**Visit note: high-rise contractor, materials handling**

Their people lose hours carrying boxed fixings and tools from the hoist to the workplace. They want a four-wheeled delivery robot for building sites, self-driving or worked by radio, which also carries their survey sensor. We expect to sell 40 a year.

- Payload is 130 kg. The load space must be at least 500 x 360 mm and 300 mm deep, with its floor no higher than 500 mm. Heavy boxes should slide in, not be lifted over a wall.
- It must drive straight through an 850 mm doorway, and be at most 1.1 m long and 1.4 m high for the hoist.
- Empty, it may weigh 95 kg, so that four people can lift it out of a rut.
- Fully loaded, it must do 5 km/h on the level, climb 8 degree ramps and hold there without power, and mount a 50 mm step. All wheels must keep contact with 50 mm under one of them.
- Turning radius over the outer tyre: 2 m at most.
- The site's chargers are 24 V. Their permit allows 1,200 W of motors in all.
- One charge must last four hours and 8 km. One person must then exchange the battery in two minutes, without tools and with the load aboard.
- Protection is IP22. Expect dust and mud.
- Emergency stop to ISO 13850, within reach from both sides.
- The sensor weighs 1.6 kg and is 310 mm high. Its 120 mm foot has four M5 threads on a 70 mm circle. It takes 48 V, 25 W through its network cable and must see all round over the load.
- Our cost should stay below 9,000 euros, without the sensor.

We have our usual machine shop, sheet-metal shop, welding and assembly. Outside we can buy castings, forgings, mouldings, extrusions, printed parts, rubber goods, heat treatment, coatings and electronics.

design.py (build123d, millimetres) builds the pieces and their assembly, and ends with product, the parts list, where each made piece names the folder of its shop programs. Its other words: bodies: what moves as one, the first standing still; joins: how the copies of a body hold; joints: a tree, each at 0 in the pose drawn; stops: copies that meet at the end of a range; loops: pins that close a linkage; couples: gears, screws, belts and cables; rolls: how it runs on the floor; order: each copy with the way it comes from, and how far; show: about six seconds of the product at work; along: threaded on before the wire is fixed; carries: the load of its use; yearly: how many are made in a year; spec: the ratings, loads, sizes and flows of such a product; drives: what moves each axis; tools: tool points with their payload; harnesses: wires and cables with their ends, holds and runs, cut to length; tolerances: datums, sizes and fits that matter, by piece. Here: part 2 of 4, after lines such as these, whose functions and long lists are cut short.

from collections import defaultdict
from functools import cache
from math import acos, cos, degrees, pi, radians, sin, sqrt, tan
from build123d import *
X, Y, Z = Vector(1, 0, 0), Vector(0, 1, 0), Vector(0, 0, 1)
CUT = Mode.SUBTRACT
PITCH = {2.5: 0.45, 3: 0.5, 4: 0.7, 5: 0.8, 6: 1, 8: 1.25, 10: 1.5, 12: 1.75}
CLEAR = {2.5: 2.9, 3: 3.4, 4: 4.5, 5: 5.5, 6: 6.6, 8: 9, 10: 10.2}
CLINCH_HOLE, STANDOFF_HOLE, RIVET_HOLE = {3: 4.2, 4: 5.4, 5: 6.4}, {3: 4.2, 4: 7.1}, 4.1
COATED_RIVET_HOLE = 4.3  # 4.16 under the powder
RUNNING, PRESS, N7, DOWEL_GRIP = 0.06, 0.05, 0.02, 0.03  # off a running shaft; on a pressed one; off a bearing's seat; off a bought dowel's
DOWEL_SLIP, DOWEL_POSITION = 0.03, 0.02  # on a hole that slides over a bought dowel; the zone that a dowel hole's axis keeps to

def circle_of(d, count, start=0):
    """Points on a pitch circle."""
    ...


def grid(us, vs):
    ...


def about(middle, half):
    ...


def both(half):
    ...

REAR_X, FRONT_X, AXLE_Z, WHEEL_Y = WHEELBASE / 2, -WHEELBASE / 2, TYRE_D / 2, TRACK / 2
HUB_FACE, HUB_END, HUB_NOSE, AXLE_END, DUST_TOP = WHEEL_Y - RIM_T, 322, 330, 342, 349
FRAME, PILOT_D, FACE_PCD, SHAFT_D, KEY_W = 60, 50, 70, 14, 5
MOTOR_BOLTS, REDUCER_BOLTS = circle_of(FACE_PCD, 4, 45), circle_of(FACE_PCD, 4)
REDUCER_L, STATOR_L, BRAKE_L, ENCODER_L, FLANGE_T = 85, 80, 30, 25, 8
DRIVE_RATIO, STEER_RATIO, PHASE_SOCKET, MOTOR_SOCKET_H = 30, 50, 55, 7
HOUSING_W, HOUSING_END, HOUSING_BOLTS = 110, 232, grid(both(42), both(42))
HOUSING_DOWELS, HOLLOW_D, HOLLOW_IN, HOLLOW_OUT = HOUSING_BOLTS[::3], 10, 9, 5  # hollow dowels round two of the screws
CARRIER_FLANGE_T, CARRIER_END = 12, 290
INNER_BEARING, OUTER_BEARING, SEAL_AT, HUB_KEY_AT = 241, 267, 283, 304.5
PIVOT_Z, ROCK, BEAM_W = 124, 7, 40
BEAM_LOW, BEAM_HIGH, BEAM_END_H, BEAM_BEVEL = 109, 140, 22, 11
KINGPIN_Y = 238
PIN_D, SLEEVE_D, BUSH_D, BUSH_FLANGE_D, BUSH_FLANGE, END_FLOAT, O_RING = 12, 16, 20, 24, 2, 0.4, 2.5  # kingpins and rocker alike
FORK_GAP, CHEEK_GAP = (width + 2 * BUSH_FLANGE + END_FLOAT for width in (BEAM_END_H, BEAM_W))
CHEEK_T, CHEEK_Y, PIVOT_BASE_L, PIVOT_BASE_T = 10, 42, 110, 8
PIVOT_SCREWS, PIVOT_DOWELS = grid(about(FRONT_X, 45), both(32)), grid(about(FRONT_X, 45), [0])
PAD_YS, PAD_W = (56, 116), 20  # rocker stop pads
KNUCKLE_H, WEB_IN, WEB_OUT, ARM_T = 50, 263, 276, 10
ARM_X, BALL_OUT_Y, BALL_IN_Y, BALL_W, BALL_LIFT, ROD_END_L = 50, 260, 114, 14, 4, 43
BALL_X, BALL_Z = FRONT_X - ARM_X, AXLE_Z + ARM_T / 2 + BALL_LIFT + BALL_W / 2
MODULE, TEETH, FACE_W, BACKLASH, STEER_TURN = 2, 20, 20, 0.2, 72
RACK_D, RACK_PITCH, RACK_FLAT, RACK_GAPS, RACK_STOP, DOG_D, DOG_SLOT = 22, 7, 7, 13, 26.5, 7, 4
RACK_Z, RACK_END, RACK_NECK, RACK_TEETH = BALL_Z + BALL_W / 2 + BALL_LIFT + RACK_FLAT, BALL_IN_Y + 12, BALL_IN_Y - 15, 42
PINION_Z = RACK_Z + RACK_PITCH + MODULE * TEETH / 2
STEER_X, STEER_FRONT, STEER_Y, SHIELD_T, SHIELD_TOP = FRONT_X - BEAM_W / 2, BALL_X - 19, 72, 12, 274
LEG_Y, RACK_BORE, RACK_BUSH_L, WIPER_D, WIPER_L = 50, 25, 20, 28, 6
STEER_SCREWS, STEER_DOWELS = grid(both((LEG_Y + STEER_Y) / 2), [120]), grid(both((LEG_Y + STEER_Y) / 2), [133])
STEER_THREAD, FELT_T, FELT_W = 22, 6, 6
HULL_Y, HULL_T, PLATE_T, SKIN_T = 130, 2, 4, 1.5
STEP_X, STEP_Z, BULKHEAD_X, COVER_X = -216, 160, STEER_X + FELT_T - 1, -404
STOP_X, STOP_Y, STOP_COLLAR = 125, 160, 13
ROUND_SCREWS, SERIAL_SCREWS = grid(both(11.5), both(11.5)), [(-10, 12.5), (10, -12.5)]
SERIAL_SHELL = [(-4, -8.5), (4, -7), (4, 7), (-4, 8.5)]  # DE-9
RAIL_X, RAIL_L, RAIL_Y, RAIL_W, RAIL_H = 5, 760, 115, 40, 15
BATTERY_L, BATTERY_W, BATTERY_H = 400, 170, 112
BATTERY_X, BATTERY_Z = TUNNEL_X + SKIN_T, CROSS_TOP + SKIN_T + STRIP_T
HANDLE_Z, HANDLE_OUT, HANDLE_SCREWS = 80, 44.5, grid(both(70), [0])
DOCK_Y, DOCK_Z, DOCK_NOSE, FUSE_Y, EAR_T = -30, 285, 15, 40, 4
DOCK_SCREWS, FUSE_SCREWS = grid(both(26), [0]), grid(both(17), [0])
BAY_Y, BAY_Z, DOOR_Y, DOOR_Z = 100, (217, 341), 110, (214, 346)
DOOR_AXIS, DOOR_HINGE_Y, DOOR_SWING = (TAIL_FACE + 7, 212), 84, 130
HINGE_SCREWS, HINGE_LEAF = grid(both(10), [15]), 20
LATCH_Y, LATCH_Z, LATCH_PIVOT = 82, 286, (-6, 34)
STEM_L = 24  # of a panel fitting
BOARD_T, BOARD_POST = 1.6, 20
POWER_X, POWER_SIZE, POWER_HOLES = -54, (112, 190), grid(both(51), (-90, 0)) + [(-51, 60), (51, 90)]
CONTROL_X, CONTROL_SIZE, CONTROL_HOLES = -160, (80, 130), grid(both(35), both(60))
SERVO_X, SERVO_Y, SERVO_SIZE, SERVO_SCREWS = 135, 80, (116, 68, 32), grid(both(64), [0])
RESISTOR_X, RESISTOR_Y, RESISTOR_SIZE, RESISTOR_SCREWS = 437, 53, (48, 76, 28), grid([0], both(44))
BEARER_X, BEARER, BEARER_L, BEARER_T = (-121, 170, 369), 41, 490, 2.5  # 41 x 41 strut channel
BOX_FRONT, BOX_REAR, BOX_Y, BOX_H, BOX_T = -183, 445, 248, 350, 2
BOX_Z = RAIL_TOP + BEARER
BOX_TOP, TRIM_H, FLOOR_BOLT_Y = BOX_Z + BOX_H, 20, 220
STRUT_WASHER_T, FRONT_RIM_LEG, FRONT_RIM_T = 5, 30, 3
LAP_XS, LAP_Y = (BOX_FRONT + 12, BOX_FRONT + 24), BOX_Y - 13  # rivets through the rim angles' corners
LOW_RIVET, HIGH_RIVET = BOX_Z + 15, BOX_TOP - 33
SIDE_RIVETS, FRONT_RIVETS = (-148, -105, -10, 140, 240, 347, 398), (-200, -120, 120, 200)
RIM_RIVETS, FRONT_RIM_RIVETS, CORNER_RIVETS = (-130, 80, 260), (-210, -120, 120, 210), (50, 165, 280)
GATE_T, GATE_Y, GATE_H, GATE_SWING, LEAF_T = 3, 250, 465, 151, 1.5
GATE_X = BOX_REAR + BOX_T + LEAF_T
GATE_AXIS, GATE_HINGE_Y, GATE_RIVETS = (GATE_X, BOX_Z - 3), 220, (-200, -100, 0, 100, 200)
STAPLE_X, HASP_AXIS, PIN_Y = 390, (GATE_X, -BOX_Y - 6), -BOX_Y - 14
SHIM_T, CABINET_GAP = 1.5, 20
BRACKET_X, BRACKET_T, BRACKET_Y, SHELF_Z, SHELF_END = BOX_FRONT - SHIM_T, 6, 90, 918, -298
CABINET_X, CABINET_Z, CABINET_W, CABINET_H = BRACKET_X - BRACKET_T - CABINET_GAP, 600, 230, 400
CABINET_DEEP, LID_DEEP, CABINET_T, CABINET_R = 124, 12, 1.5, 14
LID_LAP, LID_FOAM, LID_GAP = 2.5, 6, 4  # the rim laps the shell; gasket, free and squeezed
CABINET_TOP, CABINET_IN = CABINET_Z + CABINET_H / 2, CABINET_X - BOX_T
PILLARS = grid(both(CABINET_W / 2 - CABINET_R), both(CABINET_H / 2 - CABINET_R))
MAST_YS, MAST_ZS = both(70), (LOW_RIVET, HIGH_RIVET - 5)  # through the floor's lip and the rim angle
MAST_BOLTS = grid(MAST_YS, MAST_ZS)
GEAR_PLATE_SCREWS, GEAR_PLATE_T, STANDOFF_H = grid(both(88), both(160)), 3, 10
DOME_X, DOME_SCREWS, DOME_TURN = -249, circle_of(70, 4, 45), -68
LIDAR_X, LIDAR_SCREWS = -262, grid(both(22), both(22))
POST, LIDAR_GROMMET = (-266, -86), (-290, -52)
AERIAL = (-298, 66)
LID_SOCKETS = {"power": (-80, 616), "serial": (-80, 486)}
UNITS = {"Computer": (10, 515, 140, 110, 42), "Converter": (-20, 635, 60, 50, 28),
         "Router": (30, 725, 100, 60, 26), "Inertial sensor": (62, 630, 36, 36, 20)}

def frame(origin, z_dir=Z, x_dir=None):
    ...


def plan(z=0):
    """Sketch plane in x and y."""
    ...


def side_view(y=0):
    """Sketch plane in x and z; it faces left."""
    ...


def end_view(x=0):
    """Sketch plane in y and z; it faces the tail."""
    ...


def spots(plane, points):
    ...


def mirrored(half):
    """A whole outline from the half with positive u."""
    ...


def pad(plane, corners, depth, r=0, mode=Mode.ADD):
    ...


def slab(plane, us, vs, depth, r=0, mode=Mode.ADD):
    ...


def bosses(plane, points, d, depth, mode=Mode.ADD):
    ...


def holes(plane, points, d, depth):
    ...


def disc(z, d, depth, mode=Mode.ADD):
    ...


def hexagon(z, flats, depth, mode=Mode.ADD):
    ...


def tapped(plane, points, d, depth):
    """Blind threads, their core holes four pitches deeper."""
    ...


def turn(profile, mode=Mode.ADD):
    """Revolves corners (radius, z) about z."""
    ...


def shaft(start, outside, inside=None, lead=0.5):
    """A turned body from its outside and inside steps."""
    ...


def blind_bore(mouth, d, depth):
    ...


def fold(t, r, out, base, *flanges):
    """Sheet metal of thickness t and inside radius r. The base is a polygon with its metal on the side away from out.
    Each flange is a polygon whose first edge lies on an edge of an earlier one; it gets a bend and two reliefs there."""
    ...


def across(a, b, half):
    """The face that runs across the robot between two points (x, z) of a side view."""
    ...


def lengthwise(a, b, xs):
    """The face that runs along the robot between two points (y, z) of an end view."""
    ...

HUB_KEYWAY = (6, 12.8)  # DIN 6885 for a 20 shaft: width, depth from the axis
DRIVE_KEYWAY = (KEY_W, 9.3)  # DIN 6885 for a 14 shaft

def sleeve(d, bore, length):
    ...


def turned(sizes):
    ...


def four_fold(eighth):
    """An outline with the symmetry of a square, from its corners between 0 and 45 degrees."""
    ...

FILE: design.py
@cache
def make_axle_housing():
    half, length = HOUSING_W / 2, HOUSING_END - HULL_Y
    with BuildPart() as piece:
        pad(plan(HULL_Y), four_fold([(half, 20), (48, 20), (48, 26), (half, 26), (half, 30), (49, 30), (49, 36), (half, 36), (half, 48)]), length, 1)
        pad(plan(HULL_Y), four_fold([(50, 15), (43, 15), (43, 32), (32, 32)]), length, 2, CUT)
        holes(plan(HULL_Y), HOUSING_BOLTS, CLEAR[8], length)
        holes(plan(HULL_Y), HOUSING_DOWELS, HOLLOW_D, HOLLOW_IN)
        holes(plan(HOUSING_END), HOUSING_DOWELS, HOLLOW_D, -HOLLOW_IN)
    return piece.part


BEARING_HOUSING = dict(start=HOUSING_END, outside=[(134, HOUSING_END + CARRIER_FLANGE_T), (62, CARRIER_END)],
                       inside=[(PILOT_D, HOUSING_END + 4), (47 - N7, INNER_BEARING + 12), (42, OUTER_BEARING), (52 - N7, CARRIER_END)])  # 6005, 6205


@cache
def make_bearing_housing():
    with BuildPart() as piece:
        shaft(**BEARING_HOUSING)
        holes(plan(HOUSING_END), HOUSING_BOLTS, CLEAR[8], CARRIER_FLANGE_T)
        holes(plan(HOUSING_END), HOUSING_DOWELS, HOLLOW_D, HOLLOW_OUT + 0.5)
        holes(plan(HOUSING_END), REDUCER_BOLTS, 5, CARRIER_FLANGE_T)
    return piece.part


def threaded_end(d, shoulder_at, end):
    """Steps of a thread's relief and of the thread."""
    return [(round(d - 1.4 * PITCH[d], 1), shoulder_at + 3), (d, end)]


def keyed_socket(mouth):
    """Takes a reducer's output shaft and key; the blind keyway runs out in a cross hole."""
    blind_bore(mouth, SHAFT_D, SOCKET_L)
    slab(plan(mouth), (0, DRIVE_KEYWAY[1]), both(KEY_W / 2), SOCKET_KEY_L, mode=CUT)
    holes(end_view(), [(0, mouth + SOCKET_KEY_L)], RUN_OUT_D, SHAFT_D)


SOCKET_L, SOCKET_KEY_L, RUN_OUT_D = 36, 28, 6
REAR_SHAFT = dict(start=HOUSING_END + 4, outside=[(30, INNER_BEARING), (25, OUTER_BEARING + 14), (19.98, HUB_END - 1), *threaded_end(12, HUB_END - 1, AXLE_END)])


@cache
def make_rear_shaft():
    with BuildPart() as piece:
        shaft(**REAR_SHAFT)
        keyed_socket(REAR_SHAFT["start"])
        with BuildSketch(end_view(6.5)):
            with Locations((0, HUB_KEY_AT)):
                SlotOverall(25, HUB_KEYWAY[0], rotation=90)
        extrude(amount=5, mode=CUT)
    return piece.part


@cache
def make_hub_key():
    with BuildPart() as piece:
        with BuildSketch(end_view(6.5)):
            SlotOverall(25, 6, rotation=90)
        extrude(amount=6)
    return piece.part


def motor_section(z, depth):
    """The 60 mm frame with its corners fluted for the flange screws."""
    pad(plan(z), four_fold([(FRAME / 2, 19), (21, 19)]), depth)


@cache
def make_motor_stator():
    """Flange face at z = 0, the body below, the phase socket toward -x."""
    with BuildPart() as piece:
        slab(plan(), both(FRAME / 2), both(FRAME / 2), -FLANGE_T, 5)
        motor_section(-FLANGE_T, FLANGE_T - STATOR_L)
        disc(0, PILOT_D - 0.04, 3)
        slab(end_view(-FRAME / 2), both(12), about(-PHASE_SOCKET, 7), -MOTOR_SOCKET_H, 2)
        holes(plan(), MOTOR_BOLTS, CLEAR[5], -FLANGE_T)
        disc(-14, 31, -54, CUT)
        disc(3, SHAFT_D + 0.1, -STATOR_L - 3, CUT)
    return piece.part


@cache
def make_motor_rotor():
    with BuildPart() as piece:
        shaft(-STATOR_L - 18, [(SHAFT_D, -67.8), (30, -14.2), (SHAFT_D, 30)])
        slab(plan(8), (0, 9), both(KEY_W / 2), 20)
    return piece.part


@cache
def make_motor_brake():
    with BuildPart() as piece:
        motor_section(0, -BRAKE_L)
        slab(end_view(-FRAME / 2), both(6), about(-BRAKE_L / 2, 6), -MOTOR_SOCKET_H, 1)
        disc(0, SHAFT_D + 0.1, -20, CUT)
    return piece.part


@cache
def make_motor_encoder():
    with BuildPart() as piece:
        motor_section(0, -ENCODER_L)
        slab(end_view(-FRAME / 2), both(7), about(-ENCODER_L / 2, 5), -MOTOR_SOCKET_H, 1)
        disc(0, SHAFT_D + 0.1, -20, CUT)
    return piece.part


@cache
def make_reducer_case():
    """Output face at z = 0."""
    with BuildPart() as piece:
        pad(plan(), circle_of(FRAME * sqrt(2), 4), -FLANGE_T, 5)
        disc(-FLANGE_T, FRAME - 1, FLANGE_T + 20 - REDUCER_L)
        slab(plan(-REDUCER_L), both(FRAME / 2), both(FRAME / 2), 20, 5)
        disc(0, PILOT_D - 0.04, 3)
        holes(plan(), REDUCER_BOLTS, CLEAR[5], -FLANGE_T)
        holes(plan(-REDUCER_L), MOTOR_BOLTS, 5, 12)
        disc(-REDUCER_L, PILOT_D, 4, CUT)
        disc(-REDUCER_L, 24.1, REDUCER_L + 3, CUT)
        disc(-56, 44.1, 46, CUT)
    return piece.part


@cache
def make_reducer_input():
    with BuildPart() as piece:
        shaft(5 - REDUCER_L, [(24, -55.9), (44, -40.1)])
        disc(-REDUCER_L, SHAFT_D, 30, CUT)
        slab(plan(-REDUCER_L), (0, DRIVE_KEYWAY[1]), both(KEY_W / 2), 30, mode=CUT)
    return piece.part


@cache
def make_reducer_output():
    with BuildPart() as piece:
        shaft(-40, [(44, -10.1), (24, 4), (SHAFT_D, 32)])
        slab(plan(5), (0, 9), both(KEY_W / 2), 25)
    return piece.part


# ================================================================ front axle and steering
BEAM_HALF = [(140, BEAM_LOW, 12), (198, AXLE_Z - BEAM_END_H / 2, 12), (KINGPIN_Y + 18, AXLE_Z - BEAM_END_H / 2),
             (KINGPIN_Y + 18, AXLE_Z + BEAM_END_H / 2), (180, AXLE_Z + BEAM_END_H / 2, 12), (137, BEAM_HIGH, 12)]


@cache
def make_front_beam():
    with BuildPart() as piece:
        pad(end_view(-BEAM_W / 2), mirrored(BEAM_HALF), BEAM_W)
        ends = piece.edges().filter_by(Axis.Z).filter_by(lambda e: abs(e.center().Y) > KINGPIN_Y)
        chamfer(ends, BEAM_BEVEL)
        holes(end_view(-BEAM_W / 2), [(0, PIVOT_Z)], BUSH_D, BEAM_W)
        holes(plan(AXLE_Z - BEAM_END_H / 2), grid([0], both(KINGPIN_Y)), BUSH_D, BEAM_END_H)
        tapped(end_view(-BEAM_W / 2), STEER_SCREWS, 10, STEER_THREAD)
        holes(end_view(-BEAM_W / 2), STEER_DOWELS, 6 - DOWEL_GRIP, BEAM_W)
    return piece.part


CHEEK = mirrored([(CHEEK_Y, STEP_Z), (CHEEK_Y, STEP_Z - PIVOT_BASE_T), (9, PIVOT_Z - 16, 8)])


@cache
def make_pivot_bracket():
    """Both cheeks on one base; two dowels and four M8 take a kerb's moment into the axle plate."""
    with BuildPart() as piece:
        slab(plan(STEP_Z), about(FRONT_X, PIVOT_BASE_L / 2), both(CHEEK_Y), -PIVOT_BASE_T, 6)
        for way in both(1):
            pad(end_view(FRONT_X + way * CHEEK_GAP / 2), CHEEK, way * CHEEK_T)
        holes(end_view(FRONT_X - PIVOT_BASE_L / 2), [(0, PIVOT_Z)], PIN_D, PIVOT_BASE_L)
        holes(plan(STEP_Z), PIVOT_SCREWS, CLEAR[8], -PIVOT_BASE_T)
        holes(plan(STEP_Z), PIVOT_DOWELS, 8 - DOWEL_GRIP, -PIVOT_BASE_T)
    return piece.part


@cache
def make_rocker_pad():
    """A wedge that the beam meets with its whole face."""
    face = [(y, PIVOT_Z + (BEAM_HIGH - PIVOT_Z) / cos(radians(ROCK)) + y * tan(radians(ROCK))) for y in PAD_YS]
    with BuildPart() as piece:
        pad(end_view(-PAD_W / 2), grid(PAD_YS[::-1], [STEP_Z]) + face, PAD_W)
    return piece.part


@cache
def make_flanged_bush(length):
    with BuildPart() as piece:
        shaft(-BUSH_FLANGE, [(BUSH_FLANGE_D, 0), (BUSH_D, length)], [(SLEEVE_D, length)], 0.4)
    return piece.part


@cache
def make_dust_ring():
    with BuildPart() as piece:
        Torus((BUSH_FLANGE_D + O_RING) / 2, O_RING / 2)
    return piece.part


# Each pin's nut clamps a hardened sleeve between the ears
KINGPIN_SLEEVE, PIVOT_SLEEVE = (sleeve(SLEEVE_D - RUNNING, PIN_D + 0.1, gap) for gap in (FORK_GAP, CHEEK_GAP))


@cache
def make_kingpin_sleeve():
    return turned(KINGPIN_SLEEVE)


@cache
def make_pivot_sleeve():
    return turned(PIVOT_SLEEVE)


PIN_HEAD, PIN_SOCKET = 7, (6, 4)  # height; across flats, depth


def pin_sizes(grip):
    return dict(start=-PIN_HEAD, outside=[(PIN_D + 8, 0), (PIN_D - RUNNING, grip - 1), *threaded_end(10, grip - 1, grip + 16)])


PIVOT_GRIP = CHEEK_GAP + 2 * CHEEK_T
PIVOT_PIN, KINGPIN = pin_sizes(PIVOT_GRIP), pin_sizes(KNUCKLE_H)


def headed_pin(sizes):
    shaft(**sizes)
    hexagon(-PIN_HEAD, PIN_SOCKET[0], PIN_SOCKET[1], CUT)
    r, floor = PIN_SOCKET[0] / 2 - 0.05, PIN_SOCKET[1] + 1 - PIN_HEAD
    turn([(0, -PIN_HEAD), (r, -PIN_HEAD), (r, floor), (0, floor + 0.6 * r)], CUT)


@cache
def make_pivot_pin():
    with BuildPart() as piece:
        headed_pin(PIVOT_PIN)
    return piece.part


@cache
def make_kingpin():
    with BuildPart() as piece:
        headed_pin(KINGPIN)
    return piece.part


FORK_DEEP, WEB_FACE, BALL_OFFSET = WEB_IN - KINGPIN_Y, WEB_OUT - KINGPIN_Y, BALL_OUT_Y - KINGPIN_Y
KNUCKLE_BODY = mirrored([(9, -18, 4), (19, -7, 4), (19, WEB_FACE)])
KNUCKLE_ARM = [(-19, WEB_FACE), (-19, FORK_DEEP), (11 - ARM_X, FORK_DEEP, 6.5), (11 - ARM_X, BALL_OFFSET - 11),
               (-11 - ARM_X, BALL_OFFSET - 11, 9), (-11 - ARM_X, WEB_FACE, 14)]


@cache
def make_knuckle():
    """Fork, web and steering arm about the kingpin (z), the wheel toward +y. Turned over, it serves the other side."""
    with BuildPart() as piece:
        pad(plan(-KNUCKLE_H / 2), KNUCKLE_BODY, KNUCKLE_H)
        slab(plan(-FORK_GAP / 2), both(20), (-20, FORK_DEEP), FORK_GAP, mode=CUT)
        pad(plan(-ARM_T / 2), KNUCKLE_ARM, ARM_T)
        disc(-KNUCKLE_H / 2, PIN_D, KNUCKLE_H, CUT)
        holes(plan(-ARM_T / 2), [(-ARM_X, BALL_OFFSET)], CLEAR[10], ARM_T)
        holes(side_view(WEB_FACE), [(0, 0)], 20, WEB_FACE - FORK_DEEP)
    return piece.part


STUB_AXLE = dict(start=WEB_IN - 3, outside=[(25, WEB_IN), (20 + PRESS, WEB_OUT - 0.5), (20, HUB_END - 1), *threaded_end(12, HUB_END - 1, AXLE_END)])


@cache
def make_stub_axle():
    with BuildPart() as piece:
        shaft(**STUB_AXLE)
    return piece.part


ROD_HALF = (BALL_OUT_Y - BALL_IN_Y) / 2 - ROD_END_L  # to the face of a rod end
ROD_FLATS = (13, 16)  # across, long
# both threads are right-handed, and toe is set by half turns of a rod end
TIE_ROD = dict(start=-ROD_HALF - 15, outside=[(10, 7 - ROD_HALF), (7.9, 10 - ROD_HALF), (16, ROD_HALF - 10), *threaded_end(10, ROD_HALF - 10, ROD_HALF + 15)])


@cache
def make_tie_rod():
    with BuildPart() as piece:
        shaft(**TIE_ROD)
        for side in both(1):
            slab(end_view(side * ROD_FLATS[0] / 2), both(8), both(ROD_FLATS[1] / 2), side * 3, mode=CUT)
    return piece.part


@cache
def make_rod_end():
    """ISO 12240-4 female rod end; the bolt lies along z, the shank along +x."""
    with BuildPart() as piece:
        disc(-5.25, 28, 10.5)
        bosses(end_view(12), [(0, 0)], 15, ROD_END_L - 12)
        pad(end_view(ROD_END_L), circle_of(19, 6), -6.5)
        holes(end_view(ROD_END_L), [(0, 0)], 10, -20)
        Sphere(9.55, mode=CUT)
    return piece.part


@cache
def make_rod_end_ball():
    with BuildPart() as piece:
        Sphere(9.5)
        Box(20, 20, BALL_W, mode=Mode.INTERSECT)
        Hole(5.02)
    return piece.part


# along the steering shaft, from the reducer's face
PINION_TEETH, PINION_SCREW = about(STEER_X - BALL_X, FACE_W / 2), 12
PINION = dict(start=4, outside=[(30, PINION_TEETH[0]), (MODULE * (TEETH + 2), PINION_TEETH[1])], inside=[(SHAFT_D, PINION_TEETH[1])])
PINION_ROOM, TUBE_Z, DOG_BOSS_Z = PINION_TEETH[1] + 2, about(RACK_Z, 18), RACK_Z - 27
DOG_BOSS = [(9, DOG_BOSS_Z, 3), (18, TUBE_Z[0], 9)]
STEER_SHIELD = mirrored([*DOG_BOSS, (LEG_Y, TUBE_Z[0], 9), (LEG_Y, BEAM_LOW, 4), (STEER_Y, BEAM_LOW, 4), (STEER_Y, SHIELD_TOP, 14)])
STEER_BODY = mirrored([*DOG_BOSS, (STEER_Y, TUBE_Z[0]), (STEER_Y, TUBE_Z[1]), (32, TUBE_Z[1], 10), (32, PINION_Z + 32, 8)])


@cache
def make_steering_housing():
    """Holds rack and reducer in mesh, shut and packed with grease."""
    back = end_view(STEER_X)
    with BuildPart() as piece:
        pad(back, STEER_SHIELD, -SHIELD_T)
        pad(back, STEER_BODY, STEER_FRONT - STEER_X)
        holes(back, [(0, PINION_Z)], PILOT_D, -PINION_ROOM)
        holes(side_view(STEER_Y), [(BALL_X, RACK_Z)], RACK_BORE, 2 * STEER_Y)
        for side in both(1):
            holes(side_view(side * STEER_Y), [(BALL_X, RACK_Z)], WIPER_D, side * WIPER_L)
        tapped(back, [(u, PINION_Z + v) for u, v in MOTOR_BOLTS], 5, -10)
        holes(back, STEER_SCREWS, 11, -SHIELD_T)
        holes(back, STEER_DOWELS, 6 + DOWEL_SLIP, -SHIELD_T)
        holes(plan(DOG_BOSS_Z), [(BALL_X, 0)], 10, RACK_Z - DOG_BOSS_Z)
    return piece.part


RACK = dict(start=-RACK_END, outside=[(RACK_D - RUNNING, RACK_END)], lead=1)


@cache
def make_rack():
    """Along z, its teeth toward +y. A dog-point screw in the slot in its back keeps it upright and ends its travel."""
    side, top, slope, half_gap = end_view(-RACK_D / 2), RACK_PITCH + MODULE, tan(radians(20)), pi * MODULE / 4
    gap = mirrored([(half_gap - 1.25 * MODULE * slope, RACK_PITCH - 1.25 * MODULE), (half_gap + MODULE * slope, top)])
    with BuildPart() as piece:
        shaft(**RACK)
        slab(side, (top, RACK_D), both(RACK_TEETH), RACK_D, mode=CUT)
        with BuildSketch(side):
            with GridLocations(0, pi * MODULE, 1, RACK_GAPS):
                Polygon(*[(v, u) for u, v in gap[::-1]], align=None)
        extrude(amount=RACK_D, mode=CUT)
        for way in both(1):
            slab(side, (-RACK_D, -RACK_FLAT), (way * RACK_NECK, way * RACK_END), RACK_D, mode=CUT)
        holes(side_view(-RACK_FLAT), grid([0], both(BALL_IN_Y)), 10, -RACK_D)
        with BuildSketch(side_view(DOG_SLOT - RACK_D / 2)):
            SlotCenterToCenter(2 * RACK_STOP, DOG_D + 0.2, rotation=90)
        extrude(amount=DOG_SLOT, mode=CUT)
    return piece.part


@cache
def make_rack_bush():
    with BuildPart() as piece:
        shaft(**sleeve(RACK_BORE, RACK_D, RACK_BUSH_L))
    return piece.part


@cache
def make_rack_wiper():
    lip = RACK_D / 2 - 0.5
    with BuildPart() as piece:
        turn([(WIPER_D / 2, 0), (WIPER_D / 2, WIPER_L - 1), (lip, WIPER_L), (lip, WIPER_L - 1.5), (lip + 1, 2), (lip + 1, 0)])
    return piece.part


@cache
def make_pinion():
    pitch_r = MODULE * TEETH / 2
    base_r, root_r = pitch_r * cos(radians(20)), pitch_r - 1.25 * MODULE

    def flank(r, side):
        roll = acos(min(base_r / r, 1))
        a = (pi * MODULE / 2 + BACKLASH) / (2 * pitch_r) + tan(roll) - roll - tan(radians(20)) + radians(20)
        return r * cos(a), side * r * sin(a)

    radii = [base_r + (pitch_r + 1.2 * MODULE - base_r) * k / 4 for k in range(5)]
    with BuildSketch() as gap:
        with BuildLine():
            for side in both(1):
                Spline(*[flank(r, side) for r in radii])
            Polyline(flank(base_r, 1), flank(root_r, 1), flank(root_r, -1), flank(base_r, -1))
            Line(flank(radii[-1], 1), flank(radii[-1], -1))
        make_face()
    with BuildPart() as piece:
        shaft(**PINION)
        slab(plan(), (0, DRIVE_KEYWAY[1]), both(KEY_W / 2), PINION_TEETH[1], mode=CUT)
        holes(end_view(), [(0, PINION_SCREW)], 5, -15)
        with BuildSketch(plan(PINION_TEETH[0])):
            with PolarLocations(0, TEETH):
                add(gap.sketch)
        extrude(amount=FACE_W, dir=Z, mode=CUT)
    return piece.part


# ================================================================ cargo box
@cache
def make_bearer():
    half, t = BEARER / 2, BEARER_T
    section = [(half, 0, 3), (half, BEARER, 3), (11, BEARER, 2), (11, BEARER - 7), (11 + t, BEARER - 7),
               (11 + t, BEARER - t, 0.5), (half - t, BEARER - t, 0.5), (half - t, t, 0.5)]
    with BuildPart() as piece:
        pad(side_view(BEARER_L / 2), mirrored(section), BEARER_L)
        holes(plan(), grid([0], both(RAIL_Y)), CLEAR[6], t)
    return piece.part


@cache
def make_box_floor():
    half, front, lip = BOX_Y - BOX_T, BOX_FRONT + BOX_T, BOX_Z + 25
    xs = (front + 6, BOX_REAR)
    edge = mirrored([(half - 6, front), (half - 6, xs[0]), (half, xs[0]), (half, BOX_REAR)])
    with BuildPart() as piece:
        fold(BOX_T, BOX_T, -Z, [(x, y, BOX_Z) for y, x in edge], across((front, BOX_Z), (front, lip), half - 6),
             *[lengthwise((y, BOX_Z), (y, lip), xs) for y in both(half)])
        holes(side_view(half), grid(SIDE_RIVETS, [LOW_RIVET]), RIVET_HOLE, 2 * half)
        holes(end_view(front), grid(FRONT_RIVETS, [LOW_RIVET]), RIVET_HOLE, BOX_T)
        holes(end_view(front), grid(MAST_YS, MAST_ZS[:1]), CLEAR[6], BOX_T)
        holes(plan(BOX_Z), grid([GATE_AXIS[0] - 20], GATE_RIVETS), RIVET_HOLE, BOX_T)
        holes(plan(BOX_Z), grid(BEARER_X, both(FLOOR_BOLT_Y)), CLEAR[6], BOX_T)
    return piece.part


CORNER_ZS = [BOX_Z + z for z in CORNER_RIVETS]
CORNER_XS, CORNER_Y = (BOX_FRONT + 10, BOX_REAR - 12), BOX_Y - 10
STAPLE_RIVETS = grid(about(STAPLE_X, 14), [HIGH_RIVET])


@cache
def make_box_side():
    with BuildPart() as piece:
        slab(side_view(), (BOX_FRONT + BOX_T, BOX_REAR), (BOX_Z, BOX_TOP), BOX_T)
        rivets = grid(SIDE_RIVETS, [LOW_RIVET]) + grid(RIM_RIVETS, [HIGH_RIVET]) + grid(CORNER_XS, CORNER_ZS)
        holes(side_view(), rivets + STAPLE_RIVETS, RIVET_HOLE, BOX_T)
    return piece.part


@cache
def make_box_front():
    face = end_view(BOX_FRONT)
    with BuildPart() as piece:
        slab(face, both(BOX_Y), (BOX_Z, BOX_TOP), BOX_T)
        holes(face, grid(FRONT_RIVETS, [LOW_RIVET]) + grid(FRONT_RIM_RIVETS, [HIGH_RIVET]) + grid(both(CORNER_Y), CORNER_ZS), RIVET_HOLE, BOX_T)
        holes(face, MAST_BOLTS, CLEAR[6], BOX_T)
    return piece.part


def angle_bar(leg, start, end, t=BOX_T):
    """Equal angle along z, its heel on the axis."""
    pad(plan(start), [(0, 0), (leg, 0), (leg, t), (t, t), (t, leg), (0, leg)], end - start)

@cache
def make_front_corner():
    with BuildPart() as piece:
        angle_bar(20, 0, BOX_H - TRIM_H)
        holes(side_view(BOX_T), grid([12], CORNER_RIVETS), COATED_RIVET_HOLE, BOX_T)
        holes(end_view(), grid([12], CORNER_RIVETS), COATED_RIVET_HOLE, BOX_T)
    return piece.part


@cache
def make_rear_corner():
    with BuildPart() as piece:
        angle_bar(25, 0, BOX_H - TRIM_H)
        holes(side_view(BOX_T), grid([14], CORNER_RIVETS), COATED_RIVET_HOLE, BOX_T)
    return piece.part


RIM_ANGLE_Z = HIGH_RIVET + 12


def rim_angle(side):
    with BuildPart() as piece:
        angle_bar(20, *sorted((side * (BOX_FRONT + 3), side * (BOX_REAR - 1))))
        holes(end_view(), [(RIM_ANGLE_Z - HIGH_RIVET, side * x) for x in RIM_RIVETS + about(STAPLE_X, 14)], RIVET_HOLE, BOX_T)
        holes(side_view(BOX_T), [(BOX_Y - BOX_T - LAP_Y, side * x) for x in LAP_XS], RIVET_HOLE, BOX_T)
    return piece.part


@cache
def make_rim_angle_right():
    return rim_angle(1)


@cache
def make_rim_angle_left():
    return rim_angle(-1)


@cache
def make_rim_angle_front():
    """Carries the mast's upper screws; its ends are riveted under the side angles."""
    top = RIM_ANGLE_Z - BOX_T
    with BuildPart() as piece:
        angle_bar(FRONT_RIM_LEG, *both(BOX_Y - 2 * BOX_T - 0.5), FRONT_RIM_T)
        holes(end_view(), grid([top - HIGH_RIVET], FRONT_RIM_RIVETS), RIVET_HOLE, FRONT_RIM_T)
        holes(end_view(), grid([top - MAST_ZS[1]], MAST_YS), CLEAR[6], FRONT_RIM_T)
        holes(side_view(FRONT_RIM_T), grid([x - BOX_FRONT - BOX_T for x in LAP_XS], both(LAP_Y)), RIVET_HOLE, FRONT_RIM_T)
    return piece.part


TRIM_SECTION = mirrored([(BOX_T / 2, 0), (BOX_T / 2, -TRIM_H), (2.5, -TRIM_H), (2.5, 2, 1)])
TRIM_SIDE_L, TRIM_FRONT_L = BOX_REAR - BOX_FRONT - 4, 2 * BOX_Y - 10


def edge_trim(length):
    with BuildPart() as piece:
        pad(end_view(-length / 2), TRIM_SECTION, length)
    return piece.part


@cache
def make_side_trim():
    return edge_trim(TRIM_SIDE_L)


@cache
def make_front_trim():
    return edge_trim(TRIM_FRONT_L)


HASP_RIVETS = grid([-BOX_Y + 34], about(HIGH_RIVET, 8))


@cache
def make_tailgate():
    face, low = end_view(GATE_X), BOX_Z + 2
    with BuildPart() as piece:
        slab(face, both(GATE_Y), (low, low + GATE_H), GATE_T, 3)
        holes(face, grid(GATE_RIVETS, [GATE_AXIS[1] + 20]) + mirrored(HASP_RIVETS), COATED_RIVET_HOLE, GATE_T)
    return piece.part


def knuckles(plane, length, count, d, mine):
    """Hinge knuckles along the plane's normal: the even ones with the pin (0), or the odd ones round it (1)."""
    step = length / count
    bosses(plane.offset(-length / 2), [(0, 0)], d, length)
    for k in range(1 - mine, count, 2):
        holes(plane.offset(k * step - length / 2 - 0.05), [(0, 0)], d + 0.6, step + 0.1)
    bosses(plane.offset(-length / 2), [(0, 0)], d / 2 + 0.1 * mine, length, CUT if mine else Mode.ADD)


@cache
def make_gate_hinge_fixed():
    with BuildPart() as piece:
        slab(plan(3), (-30, 0), both(GATE_HINGE_Y), -LEAF_T)
        knuckles(side_view(), 2 * GATE_HINGE_Y, 15, 6.4, 0)
        holes(plan(3), grid([-20], GATE_RIVETS), RIVET_HOLE, -LEAF_T)
    return piece.part


@cache
def make_gate_hinge_leaf():
    with BuildPart() as piece:
        slab(end_view(), both(GATE_HINGE_Y), (0, 30), -LEAF_T)
        knuckles(side_view(), 2 * GATE_HINGE_Y, 15, 6.4, 1)
        holes(end_view(), grid(GATE_RIVETS, [20]), RIVET_HOLE, -LEAF_T)
    return piece.part


@cache
def make_hasp_leaf():
    with BuildPart() as piece:
        slab(end_view(-LEAF_T), (0, 48), both(14), LEAF_T)
        knuckles(plan(), 28, 3, 7.2, 0)
        holes(end_view(-LEAF_T), [(y - HASP_AXIS[1], z - HIGH_RIVET) for y, z in HASP_RIVETS], RIVET_HOLE, LEAF_T)
    return piece.part


@cache
def make_hasp_strap():
    face = side_view(1.5)
    with BuildPart() as piece:
        pad(face, [(0, -14), (0, 14), (-70, 14, 6), (-82, 0, 6), (-70, -14, 6)], LEAF_T)
        knuckles(plan(), 28, 3, 7.2, 1)
        slab(face, about(STAPLE_X - HASP_AXIS[0], 12), both(2.5), LEAF_T, 1, CUT)
    return piece.part


@cache
def make_staple():
    with BuildPart() as piece:
        slab(side_view(), both(20), both(11), LEAF_T, 3)
        pad(plan(-1.5), [(-8, 0), (8, 0), (8, -21, 7), (-8, -21, 7)], 3)
        holes(plan(-1.5), [(0, PIN_Y + BOX_Y)], 6.4, 3)
        holes(side_view(), grid(both(14), [0]), RIVET_HOLE, LEAF_T)
    return piece.part


@cache
def make_eye_bolt():
    with BuildPart() as piece:
        shaft(-40, [(6, 14)])
        with Locations((0, 0, 23.5)):
            Torus(10, 2.6, rotation=(90, 0, 0))
    return piece.part


@cache
def make_carton(length, width, height):
    with BuildPart() as piece:
        slab(plan(), both(length / 2), both(width / 2), height, 3)
        slab(plan(height), both(1), both(width / 2), -1, mode=CUT)
        slab(plan(4), both(length / 2 - 4), both(width / 2 - 4), height - 8, mode=CUT)
    return piece.part


# ================================================================ mast
@cache
def make_sensor_bracket():
    x, y = POST
    shelf = [(BRACKET_X, -BRACKET_Y), (BRACKET_X, BRACKET_Y), (SHELF_END + 8, BRACKET_Y), (SHELF_END, BRACKET_Y - 8), (SHELF_END, y + 20),
             (x - 10, y - 15), (x + 10, y - 15), (x + 24, -BRACKET_Y)]
    with BuildPart() as piece:
        fold(BRACKET_T, 8, X, across((BRACKET_X, BOX_Z), (BRACKET_X, SHELF_Z), BRACKET_Y), spots(plan(SHELF_Z), shelf))
        holes(end_view(BRACKET_X), MAST_BOLTS, CLEAR[6], -BRACKET_T)
        holes(plan(SHELF_Z), [(DOME_X + u, v) for u, v in DOME_SCREWS], CLEAR[5], -BRACKET_T)
        holes(plan(SHELF_Z), [POST], 16.5, -BRACKET_T)
    return piece.part


POST_L, POST_THREAD, POST_BORE = SHELF_Z - BRACKET_T - CABINET_TOP, 11, 10
SHELF_POST = dict(start=-9, outside=[(16, -2), (14.6, 0), (24, 9), (20, POST_L), (14.6, POST_L + 2), (16, POST_L + POST_THREAD)])


@cache
def make_shelf_post():
    """Props the shelf, and leads the dome's cable out of the cabinet; M16 x 1 at both ends."""
    with BuildPart() as piece:
        shaft(**SHELF_POST)
        Hole(POST_BORE / 2)
    return piece.part


@cache
def make_cable_bung():
    with BuildPart() as piece:
        shaft(-6, [(POST_BORE + 0.8, 0), (14, 1.5)], [(5.1, 1.5)], 0.3)
    return piece.part


def cabinet_face(grow, t, mode=Mode.ADD):
    slab(end_view(), both(CABINET_W / 2 + grow), both(CABINET_H / 2 + grow), -t, CABINET_R + grow, mode)


def cabinet_hoop(depth, grow=0):
    """A strip rolled round the four corners, its seam welded underneath."""
    with BuildPart() as piece:
        with BuildSketch(end_view()):
            for more, mode in ((grow, Mode.ADD), (grow - CABINET_T, CUT)):
                RectangleRounded(CABINET_W + 2 * more, CABINET_H + 2 * more, CABINET_R + more, mode=mode)
            with Locations((0, -CABINET_H / 2)):
                Rectangle(0.4, 10, mode=CUT)
        extrude(amount=-depth)
    return piece.part


def cabinet_panel(grow=0):
    cabinet_face(grow, BOX_T)
    holes(end_view(), PILLARS, CLEAR[4], -BOX_T)


@cache
def make_cabinet_shell():
    with BuildPart() as piece:
        add(cabinet_hoop(CABINET_DEEP))
        roof = frame((-CABINET_IN, 0, CABINET_H / 2))
        holes(roof, [POST, AERIAL], 16.5, -CABINET_T)
        holes(roof, [LIDAR_GROMMET], 16, -CABINET_T)
        holes(roof, [(LIDAR_X + u, v) for u, v in LIDAR_SCREWS], CLEAR[3], -CABINET_T)
    return piece.part


@cache
def make_cabinet_back():
    with BuildPart() as piece:
        cabinet_panel()
        holes(end_view(), [(y, z - CABINET_Z) for y, z in MAST_BOLTS], CLEAR[6], -BOX_T)
        holes(end_view(), GEAR_PLATE_SCREWS, STANDOFF_HOLE[4], -BOX_T)
    return piece.part


@cache
def make_lid_rim():
    return cabinet_hoop(LID_DEEP, LID_LAP)


@cache
def make_lid_gasket():
    with BuildPart() as piece:
        cabinet_face(0.7, LID_FOAM)
        cabinet_face(-6, LID_FOAM, CUT)
    return piece.part


@cache
def make_lid():
    with BuildPart() as piece:
        cabinet_panel(LID_LAP)
        holes(end_view(), [(y, z - CABINET_Z) for y, z in LID_SOCKETS.values()], 16.3, -BOX_T)
    return piece.part


@cache
def make_lid_pillar():
    length = CABINET_DEEP + LID_GAP
    with BuildPart() as piece:
        hexagon(0, 10, length)
        tapped(plan(), [(0, 0)], 4, 12)
        tapped(plan(length), [(0, 0)], 4, -12)
    return piece.part


@cache
def make_cabinet_spacer():
    with BuildPart() as piece:
        hexagon(0, 17, CABINET_GAP)
        disc(0, 6, CABINET_GAP, CUT)
    return piece.part


@cache
def make_bracket_shim():
    """Holds the bracket clear of the box's edge trim."""
    with BuildPart() as piece:
        slab(end_view(), both(BRACKET_Y), both(15), SHIM_T, 2)
        holes(end_view(), grid(MAST_YS, [0]), CLEAR[6], SHIM_T)
    return piece.part


def unit_screws(name):
    y, z, width, _, _ = UNITS[name]
    return grid(about(y, width / 2 + 6), [z])


@cache
def make_mounting_plate():
    with BuildPart() as piece:
        slab(end_view(), both(98), about(CABINET_Z, 170), -GEAR_PLATE_T, 6)
        holes(end_view(), [(y, CABINET_Z + z) for y, z in GEAR_PLATE_SCREWS], CLEAR[4], -GEAR_PLATE_T)
        holes(end_view(), [p for name in UNITS for p in unit_screws(name)], CLINCH_HOLE[4], -GEAR_PLATE_T)
    return piece.part


DOME_SOCKET = (28, 66)  # radius, height


@cache
def make_dome_sensor():
    facing = lambda angle, r, z: frame((r * cos(radians(angle)), r * sin(radians(angle)), z), (cos(radians(angle)), sin(radians(angle)), 0), Z)
    with BuildPart() as piece:
        turn([(0, 0), (59, 0), (60, 20, 3), (38, 34), (38, 38), (40, 42), (42, 222), (0, 222)])
        for z in (196, 201, 206):
            turn([(41, z), (43, z), (43, z + 1.5), (41, z + 1.5)], CUT)
        with BuildSketch(facing(DOME_TURN, DOME_SOCKET[0], 108)):
            SlotOverall(124, 30)
        extrude(amount=20, mode=CUT)
        for angle, z, d in ((-7, 172, 20), (173, 172, 20), (-92, 196, 13), (88, 196, 13)):
            holes(facing(angle, 38, z), [(0, 0)], d, 6)
            bosses(facing(angle, 38, z), [(0, 0)], d / 2, 2)
        holes(plan(), DOME_SCREWS, 5, 10)
    return piece.part


@cache
def make_dome_light_ring():
    with BuildPart() as piece:
        disc(222, 84, 3)
    return piece.part


@cache
def make_dome_window():
    with BuildPart() as piece:
        turn([(0, 225), (41, 225), (41, 310, 40), (0, 310)])
    return piece.part


@cache
def make_lidar():
    with BuildPart() as piece:
        bosses(plan(), LIDAR_SCREWS, 8, 10)
        slab(plan(10), both(28), both(28), 12, 6)
        turn([(0, 22), (25, 22), (25, 25), (28, 25), (28, 51, 3), (0, 51)])
        holes(plan(), LIDAR_SCREWS, 3, 8)
    return piece.part


# ================================================================ electrics
def bare_board(size, points):
    with BuildPart() as piece:
        slab(plan(), both(size[0] / 2), both(size[1] / 2), BOARD_T)
        holes(plan(), points, 3.2, BOARD_T)
    return piece.part


@cache
def make_power_board():
    return bare_board(POWER_SIZE, POWER_HOLES)


@cache
def make_control_board():
    return bare_board(CONTROL_SIZE, CONTROL_HOLES)


# sockets on the top of each boxed unit: kind, u, v
PORTS = {"Servo drive": {"supply": ("XT60", -44, 14), "bus in": ("JST XH 5", -44, -18), "bus out": ("JST XH 5", -22, -18),
                         "phases": ("MR60", 24, 20), "brake": ("JST VH 2", 24, 0), "encoder": ("Micro-Fit 2x3", 24, -20)},
         "Computer": {"supply": ("Micro-Fit 2x1", -45, -38), "can": ("JST XH 2", -56, -10), "serial": ("JST XH 3", -30, 35),
                      "lan": ("RJ45", 10, -38), "lidar": ("JST XH 4", -15, -10), "imu": ("JST XH 4", 47, -30)},
         "Converter": {"in": ("JST VH 2", -18, 0), "out 1": ("Micro-Fit 2x1", 5, 14), "out 2": ("Micro-Fit 2x1", 15, -14)},
         "Router": {"supply": ("Micro-Fit 2x1", -32, 14), "lan": ("RJ45", 8, 12), "poe": ("RJ45", -20, -14), "aerial": ("SMA", 36, 12)},
         "Inertial sensor": {"data": ("JST XH 4", 0, 0)}}
SOCKET_SIZE = {"XT60": (18, 10), "MR60": (21, 10), "RJ45": (16, 15), "JST XH 5": (17, 10)}
SOCKET_H, RESISTOR_LEAD = 3, 23


def boxed_unit(name, width, height, depth, fins=0):
    """A bought unit with two screw ears and its sockets on top."""
    with BuildPart() as piece:
        slab(plan(), both(width / 2), both(height / 2), depth, 3)
        slab(plan(), both(width / 2 + 12), both(height / 2 - 6), 2, 3)
        holes(plan(), grid(both(width / 2 + 6), [0]), CLEAR[4], 2)
        for k in range(fins):
            for side in both(1):
                slab(plan(7 + 6 * k), both(width / 2), about(side * height / 2, 3), 3, mode=CUT)
        for kind, u, v in PORTS[name].values():
            w, h = SOCKET_SIZE.get(kind, (14, 10))
            slab(plan(depth), about(u, w / 2), about(v, h / 2), SOCKET_H)
    return piece.part


@cache
def make_servo_drive():
    with BuildPart() as piece:
        add(boxed_unit("Servo drive", *SERVO_SIZE, fins=4))
        slab(end_view(SERVO_SIZE[0] / 2), both(7), about(RESISTOR_LEAD + 3, 4), 0.5)
    return piece.part


@cache
def make_brake_resistor():
    width, length, height = RESISTOR_SIZE
    with BuildPart() as piece:
        slab(plan(), both(width / 2), both(length / 2), height, 2)
        slab(plan(), both(width / 2 - 6), both(length / 2 + 12), 2, 3)
        holes(plan(), RESISTOR_SCREWS, CLEAR[4], 2)
        for x in range(-16, 17, 8):
            slab(plan(height), about(x, 2), both(length / 2), -2, mode=CUT)
    return piece.part


@cache
def make_cabinet_unit(name):
    return boxed_unit(name, *UNITS[name][2:], fins={"Computer": 5, "Converter": 3}.get(name, 0))


@cache
def make_battery():
    """The pack, from its front face: a socket there, and at the rear a button and two threads for the handle."""
    rear = end_view(BATTERY_L)
    with BuildPart() as piece:
        slab(end_view(), both(BATTERY_W / 2), (0, BATTERY_H), BATTERY_L, 3)
        slab(end_view(), about(DOCK_Y, 19), about(DOCK_Z - BATTERY_Z, 9), DOCK_NOSE - SKIN_T, mode=CUT)
        holes(rear, [(u, HANDLE_Z) for u, _ in HANDLE_SCREWS], 5, -10)
        bosses(rear, [(0, 38)], 22, 2)
        for side in both(1):
            holes(side_view(side * BATTERY_W / 2), grid(range(40, BATTERY_L, 80), [BATTERY_H - 10]), 5.6, side * 0.6)
    return piece.part


@cache
def make_battery_socket():
    with BuildPart() as piece:
        slab(plan(-DOCK_NOSE), both(18), both(8), DOCK_NOSE + 18, 3)
        chamfer(piece.edges().group_by(Axis.Z)[0], 2)
        slab(plan(), both(31), both(10), EAR_T, 3)
        holes(plan(), DOCK_SCREWS, CLEAR[3], EAR_T)
    return piece.part


@cache
def make_fuse_holder():
    with BuildPart() as piece:
        slab(plan(), both(11), both(30), 20, 3)
        slab(plan(), both(22), both(6), EAR_T, 3)
        holes(plan(), FUSE_SCREWS, CLEAR[3], EAR_T)
        slab(plan(), both(8), both(25), 10, 2, CUT)
        slab(plan(10), both(4.5), both(14.5), -9, 1)
    return piece.part


@cache
def make_receiver():
    with BuildPart() as piece:
        slab(plan(), both(23), both(13), 15, 2)
        bosses(end_view(-23), grid(both(7), [8]), 3, -26)
    return piece.part


@cache
def make_stop_switch():
    """Its collar bears on the guard at z = 0."""
    with BuildPart() as piece:
        shaft(-STEM_L, [(15, -12), (16, 0), (22, STOP_COLLAR)])
        disc(STOP_COLLAR, 10.1, -14, CUT)
    return piece.part


@cache
def make_stop_mushroom():
    """Even when pressed it stands above the guard's horns, so that a palm works it."""
    stem, rim = STOP_COLLAR - 10, STOP_COLLAR + 4
    with BuildPart() as piece:
        turn([(0, stem), (5, stem), (5, rim), (15, rim), (15, rim + 9, 4), (0, rim + 11)])
    return piece.part


def fitting_stem(d):
    """The threaded stem and contact block of a panel fitting, behind the panel's face at z = 0."""
    shaft(-STEM_L, [(d - 2, -12), (d, 0.5)])


@cache
def make_charge_socket():
    with BuildPart() as piece:
        fitting_stem(22)
        shaft(0, [(27, 3), (22, 12)])
        disc(12, 16, -9, CUT)
    return piece.part


@cache
def make_charge_cap():
    with BuildPart() as piece:
        turn([(10.7, 3), (14, 3), (14, 16, 2), (0, 16), (0, 12), (10.7, 12)])
    return piece.part


@cache
def make_accessory_socket():
    with BuildPart() as piece:
        fitting_stem(22)
        shaft(0, [(27, 3), (20, 11)])
        disc(11, 16, -8, CUT)
        bosses(plan(3), circle_of(8, 4, 45), 2, 6)
    return piece.part


@cache
def make_socket_cap():
    """Hangs from the accessory socket by its strap."""
    with BuildPart() as piece:
        disc(3, 24, 1.5)
        slab(plan(3), (0, 30), both(2.5), 1.5)
        bosses(plan(3), [(33, 0)], 26, 13)
        disc(3, 19.4, 1.5, CUT)
    return piece.part


@cache
def make_key_switch():
    with BuildPart() as piece:
        fitting_stem(22)
        shaft(0, [(29, 4), (20, 9)])
        pad(end_view(-1), mirrored([(4, 9), (4, 12), (10, 15, 2), (10, 25, 4)]), 2)
    return piece.part


@cache
def make_push_button():
    with BuildPart() as piece:
        fitting_stem(16)
        shaft(0, [(20, 2.5), (13, 4)])
    return piece.part


@cache
def make_voltmeter():
    with BuildPart() as piece:
        fitting_stem(16)
        slab(plan(), both(16), both(29), 11, 2)
        slab(plan(11), both(11), both(23), -0.6, 1, CUT)
    return piece.part


@cache
def make_aerial():
    with BuildPart() as piece:
        turn([(0, -12), (8, -12), (8, 0), (23, 0), (22, 14, 5), (0, 15)])
    return piece.part


def coding_key(name, play, depth, mode):
    """IEC 61076-2-101: A-coding for power, B-coding for the serial line"""
    bosses(plan(12), circle_of(7, 1, {"power": 45, "serial": 180}[name]), 2 + play, -depth, mode)


@cache
def make_lid_socket(name):
    with BuildPart() as piece:
        shaft(-12, [(16, 0), (20, 3), (12, 12)])
        coding_key(name, 0.4, 6, CUT)
    return piece.part


@cache
def make_round_socket():
    with BuildPart() as piece:
        shaft(-14, [(20, 15)])
        slab(plan(), both(15), both(15), 3, 3)
        holes(plan(), ROUND_SCREWS, CLEAR[3], 3)
    return piece.part


@cache
def make_serial_socket():
    with BuildPart() as piece:
        slab(plan(), both(14), both(16), 3, 2)
        slab(plan(), both(6), both(10), -10, 2)
        pad(plan(3), SERIAL_SHELL, 6, 2)
        holes(plan(), SERIAL_SCREWS, CLEAR[3], 3)
    return piece.part


ROUND_PLUG_TOP, SERIAL_PLUG_TOP, LID_PLUG_TOP = 52, 42, 40


@cache
def make_round_plug():
    with BuildPart() as piece:
        shaft(5, [(25, 20), (19, 42), (13, ROUND_PLUG_TOP)])
        disc(5, 20, 10, CUT)
    return piece.part


@cache
def make_serial_plug():
    with BuildPart() as piece:
        pad(end_view(-7.5), mirrored([(15.5, 5), (15.5, 20), (6, 34), (5, SERIAL_PLUG_TOP)]), 15)
        pad(plan(3), SERIAL_SHELL, 6, 2, CUT)
    return piece.part


@cache
def make_lid_plug(name):
    with BuildPart() as piece:
        shaft(4, [(15, 14), (13, 32), (9, LID_PLUG_TOP)])
        disc(4, 12, 8, CUT)
        coding_key(name, 0, 5, Mode.ADD)
    return piece.part


@cache
def make_panel_nut(d):
    with BuildPart() as piece:
        hexagon(0, d + (3 if d < 20 else 5), 4)
        disc(0, d, 4, CUT)
    return piece.part


@cache
def make_grommet(wall, bore):
    with BuildPart() as piece:
        shaft(-wall - 2, [(18, -wall), (16, 0), (20, 2)], [(bore, 2)])
    return piece.part


@cache
def make_tie_mount():
    with BuildPart() as piece:
        slab(plan(), both(9.5), both(9.5), 1.5, 2)
        slab(plan(1.5), both(5), both(4), 3.5)
        slab(plan(1.5), both(2.6), both(4), 2, mode=CUT)
    return piece.part


# ================================================================ door hardware
@cache
def make_door_hinge_fixed():
    """About its pin (y); the leaf lies on the tail panel."""
    with BuildPart() as piece:
        slab(end_view(-7), both(18), (-HINGE_LEAF, 0), 6)
        knuckles(side_view(), 36, 3, 9, 0)
        holes(end_view(-7), [(u, -v) for u, v in HINGE_SCREWS], CLEAR[4], 6)
    return piece.part


@cache
def make_door_hinge_leaf():
    """Its heel comes down on the fixed leaf when the door is fully open."""
    gap = radians(180 - DOOR_SWING)
    heel = [(r * sin(gap) + cos(gap), r * cos(gap) - sin(gap)) for r in (5.5, 10)]
    with BuildPart() as piece:
        slab(end_view(-5), both(18), (2, HINGE_LEAF), 4)
        pad(side_view(5), [(-1, 0), *heel, (-1, 11)], 10)
        knuckles(side_view(), 36, 3, 9, 1)
        holes(end_view(-5), HINGE_SCREWS, CLEAR[4], 4)
    return piece.part


@cache
def make_latch_body():
    """Flush lever latch; the door's outer face is at x = 0."""
    with BuildPart() as piece:
        slab(end_view(), both(16), both(51), 3, 5)
        slab(end_view(), both(12), both(46), -14, 2)
        for side in both(1):  # barbs that catch behind the door
            pad(plan(-20), [(-HULL_T, side * 11), (-HULL_T, side * 12.7), (-8, side * 12), (-8, side * 11)], 30)
        slab(end_view(3), both(9.1), both(43), -14, mode=CUT)
        slab(end_view(), both(9.1), (16, 46), -14, mode=CUT)
        bosses(side_view(10), [LATCH_PIVOT], 4, 20)
    return piece.part


@cache
def make_latch_lever():
    """The lever lies flush, and its pawl reaches up behind the tail panel."""
    grip, top = -2 * HULL_T, BAY_Z[1] - LATCH_Z + 4
    with BuildPart() as piece:
        pad(side_view(9), [(3, -36), (3, 36, 4), (grip, 41), (grip, top), (-9, top), (-12, 36), (-10, 26), (-2, 20), (-2, -36)], 18)
        holes(side_view(9), [LATCH_PIVOT], 4.1, 18)
    return piece.part


# ================================================================ standard parts
CAP_HEAD = {3: (5.5, 2.5), 4: (7, 3), 5: (8.5, 4), 6: (10, 5), 8: (13, 6), 10: (16, 8)}  # diameter, key
BUTTON_HEAD = {3: (5.7, 2), 4: (7.6, 2.5), 5: (9.5, 3), 6: (10.5, 4), 10: (17.5, 6)}
NUT = {3: (5.5, 2.4, 4), 4: (7, 3.2, 5), 6: (10, 5.2, 7), 8: (13, 6.8, 9.2), 10: (16, 8.4, 11.4), 12: (18, 10.8, 14.4)}  # flats, height, height with insert
CLINCH_BODY = {3: (6.3, 1.5), 4: (7.9, 2), 5: (8.7, 2)}  # diameter, height
WASHER = {10: (10.5, 20, 2)}
BEARING = {6005: (25, 32, 47, 12), 6204: (20, 28.6, 47, 14), 6205: (25, 33.6, 52, 15)}  # bore, inner ring, outside, width


@cache
def make_cap_screw(d, length):
    with BuildPart() as piece:
        shaft(-length, [(d, 0), (CAP_HEAD[d][0], d)], lead=d / 10)
        hexagon(d, CAP_HEAD[d][1], -0.55 * d, CUT)
    return piece.part


@cache
def make_button_screw(d, length):
    r, high = BUTTON_HEAD[d][0] / 2, 0.55 * d
    with BuildPart() as piece:
        turn([(0, -length), (0.4 * d, -length), (d / 2, d / 10 - length), (d / 2, 0), (r, 0), (r, 0.15 * high), (0.9 * r, 0.4 * high), (0.45 * r, high), (0, high)])
        hexagon(high, BUTTON_HEAD[d][1], -0.6 * high, CUT)
    return piece.part


@cache
def make_countersunk_screw(d, length):
    with BuildPart() as piece:
        turn([(0, -length), (d / 2, -length), (d / 2, -0.62 * d), (1.12 * d, 0), (0, 0)])
        hexagon(0, BUTTON_HEAD[d][1], -0.44 * d, CUT)
    return piece.part


@cache
def make_set_screw(d, length, dog=0):
    """From its tip."""
    with BuildPart() as piece:
        shaft(0, [(DOG_D, dog), (d, length)] if dog else [(d, length)], lead=d / 12)
        hexagon(length, d / 2, -0.4 * d, CUT)
    return piece.part


@cache
def make_dowel(d, length):
    with BuildPart() as piece:
        shaft(0, [(d, length)])
    return piece.part


@cache
def make_hollow_dowel():
    """Split, so that it springs in its seats."""
    with BuildPart() as piece:
        shaft(**sleeve(HOLLOW_D + DOWEL_GRIP, 8.4, HOLLOW_IN + HOLLOW_OUT))
        slab(plan(), (0, HOLLOW_D), both(0.3), HOLLOW_IN + HOLLOW_OUT, mode=CUT)
    return piece.part


@cache
def make_tapping_screw():
    with BuildPart() as piece:
        turn([(0, -9.5), (0.3, -9.5), (1.45, -7.2), (1.45, 0), (2.75, 0), (2.75, 1.4), (1.8, 2.4), (0, 2.4)])
    return piece.part


@cache
def make_nut(d, height):
    with BuildPart() as piece:
        hexagon(0, NUT[d][0], height)
        disc(0, d, height, CUT)
    return piece.part


@cache
def make_lock_nut(d):
    flats, height, whole = NUT[d]
    with BuildPart() as piece:
        hexagon(0, flats, height)
        disc(height, 0.88 * flats, whole - height)
        disc(0, d, whole, CUT)
    return piece.part


@cache
def make_ring(bore, d, height):
    with BuildPart() as piece:
        disc(0, d, height)
        disc(0, bore, height, CUT)
    return piece.part


def make_washer(d):
    return make_ring(*WASHER[d])


def make_standoff(d, length):
    return make_ring(d, STANDOFF_HOLE[d], length)


def make_inner_ring(size):
    bore, ring, _, width = BEARING[size]
    return make_ring(bore, ring, width)


def make_outer_ring(size):
    _, ring, d, width = BEARING[size]
    return make_ring(ring + 0.6, d, width)


@cache
def make_lip_seal():
    with BuildPart() as piece:
        turn([(26, 0), (26, 7), (17.5, 7), (16, 2), (16, 1), (18, 1), (19.5, 5), (24, 5), (24, 0)])
    return piece.part


@cache
def make_clinch_nut(d):
    with BuildPart() as piece:
        disc(0, *CLINCH_BODY[d])
        disc(0, CLINCH_HOLE[d], -0.9)
        disc(2, d, -3, CUT)
    return piece.part


@cache
def make_stud(d, length):
    with BuildPart() as piece:
        turn([(0, 0), (d / 2, 0), (d / 2, length - d / 10), (0.4 * d, length), (0, length)])
    return piece.part


@cache
def make_weld_nut():
    with BuildPart() as piece:
        hexagon(0, 14, 6.5)
        disc(0, 8, 6.5, CUT)
    return piece.part


@cache
def make_strut_washer():
    """Bridges the channel's slot, so that the box floor is clamped on the lips."""
    with BuildPart() as piece:
        slab(plan(), both(20), both(20), STRUT_WASHER_T, 2)
        disc(0, 7, STRUT_WASHER_T, CUT)
    return piece.part


@cache
def make_rivet(grip):
    head = [(2, 0), (3.5, 0), (2.7, 1.4), (1.4, 2.2), (0, 2.4)]
    with BuildPart() as piece:
        turn(head + [(r, -grip - z) for r, z in reversed(head)])
    return piece.part


@cache
def make_slot_nut():
    """Its shoulders bear under the rail's lips at z = 0."""
    with BuildPart() as piece:
        pad(end_view(-10), mirrored([(9.5, -4.5), (9.5, 0), (4.8, 0), (4.8, 2.5)]), 20)
        disc(-5, 6, 8, CUT)
    return piece.part


@cache
def make_strut_nut():
    with BuildPart() as piece:
        slab(plan(), both(17.7), both(10), -6, 1)
        disc(0, 6, -6, CUT)
    return piece.part


# ================================================================ where each copy sits, in the order of assembly
# Every screw that has no lock nut goes in with medium-strength thread locker.
AT, BODIES, JOINS, ORDER, STOCK = defaultdict(list), defaultdict(list), [], [], {}
SCREW_STANDARD = {"Cap": "ISO4762", "Button": "ISO7380", "Countersunk": "ISO10642"}


def join(copies, others, how):
    JOINS.extend([copy, other, how] for copy in copies for other in others)
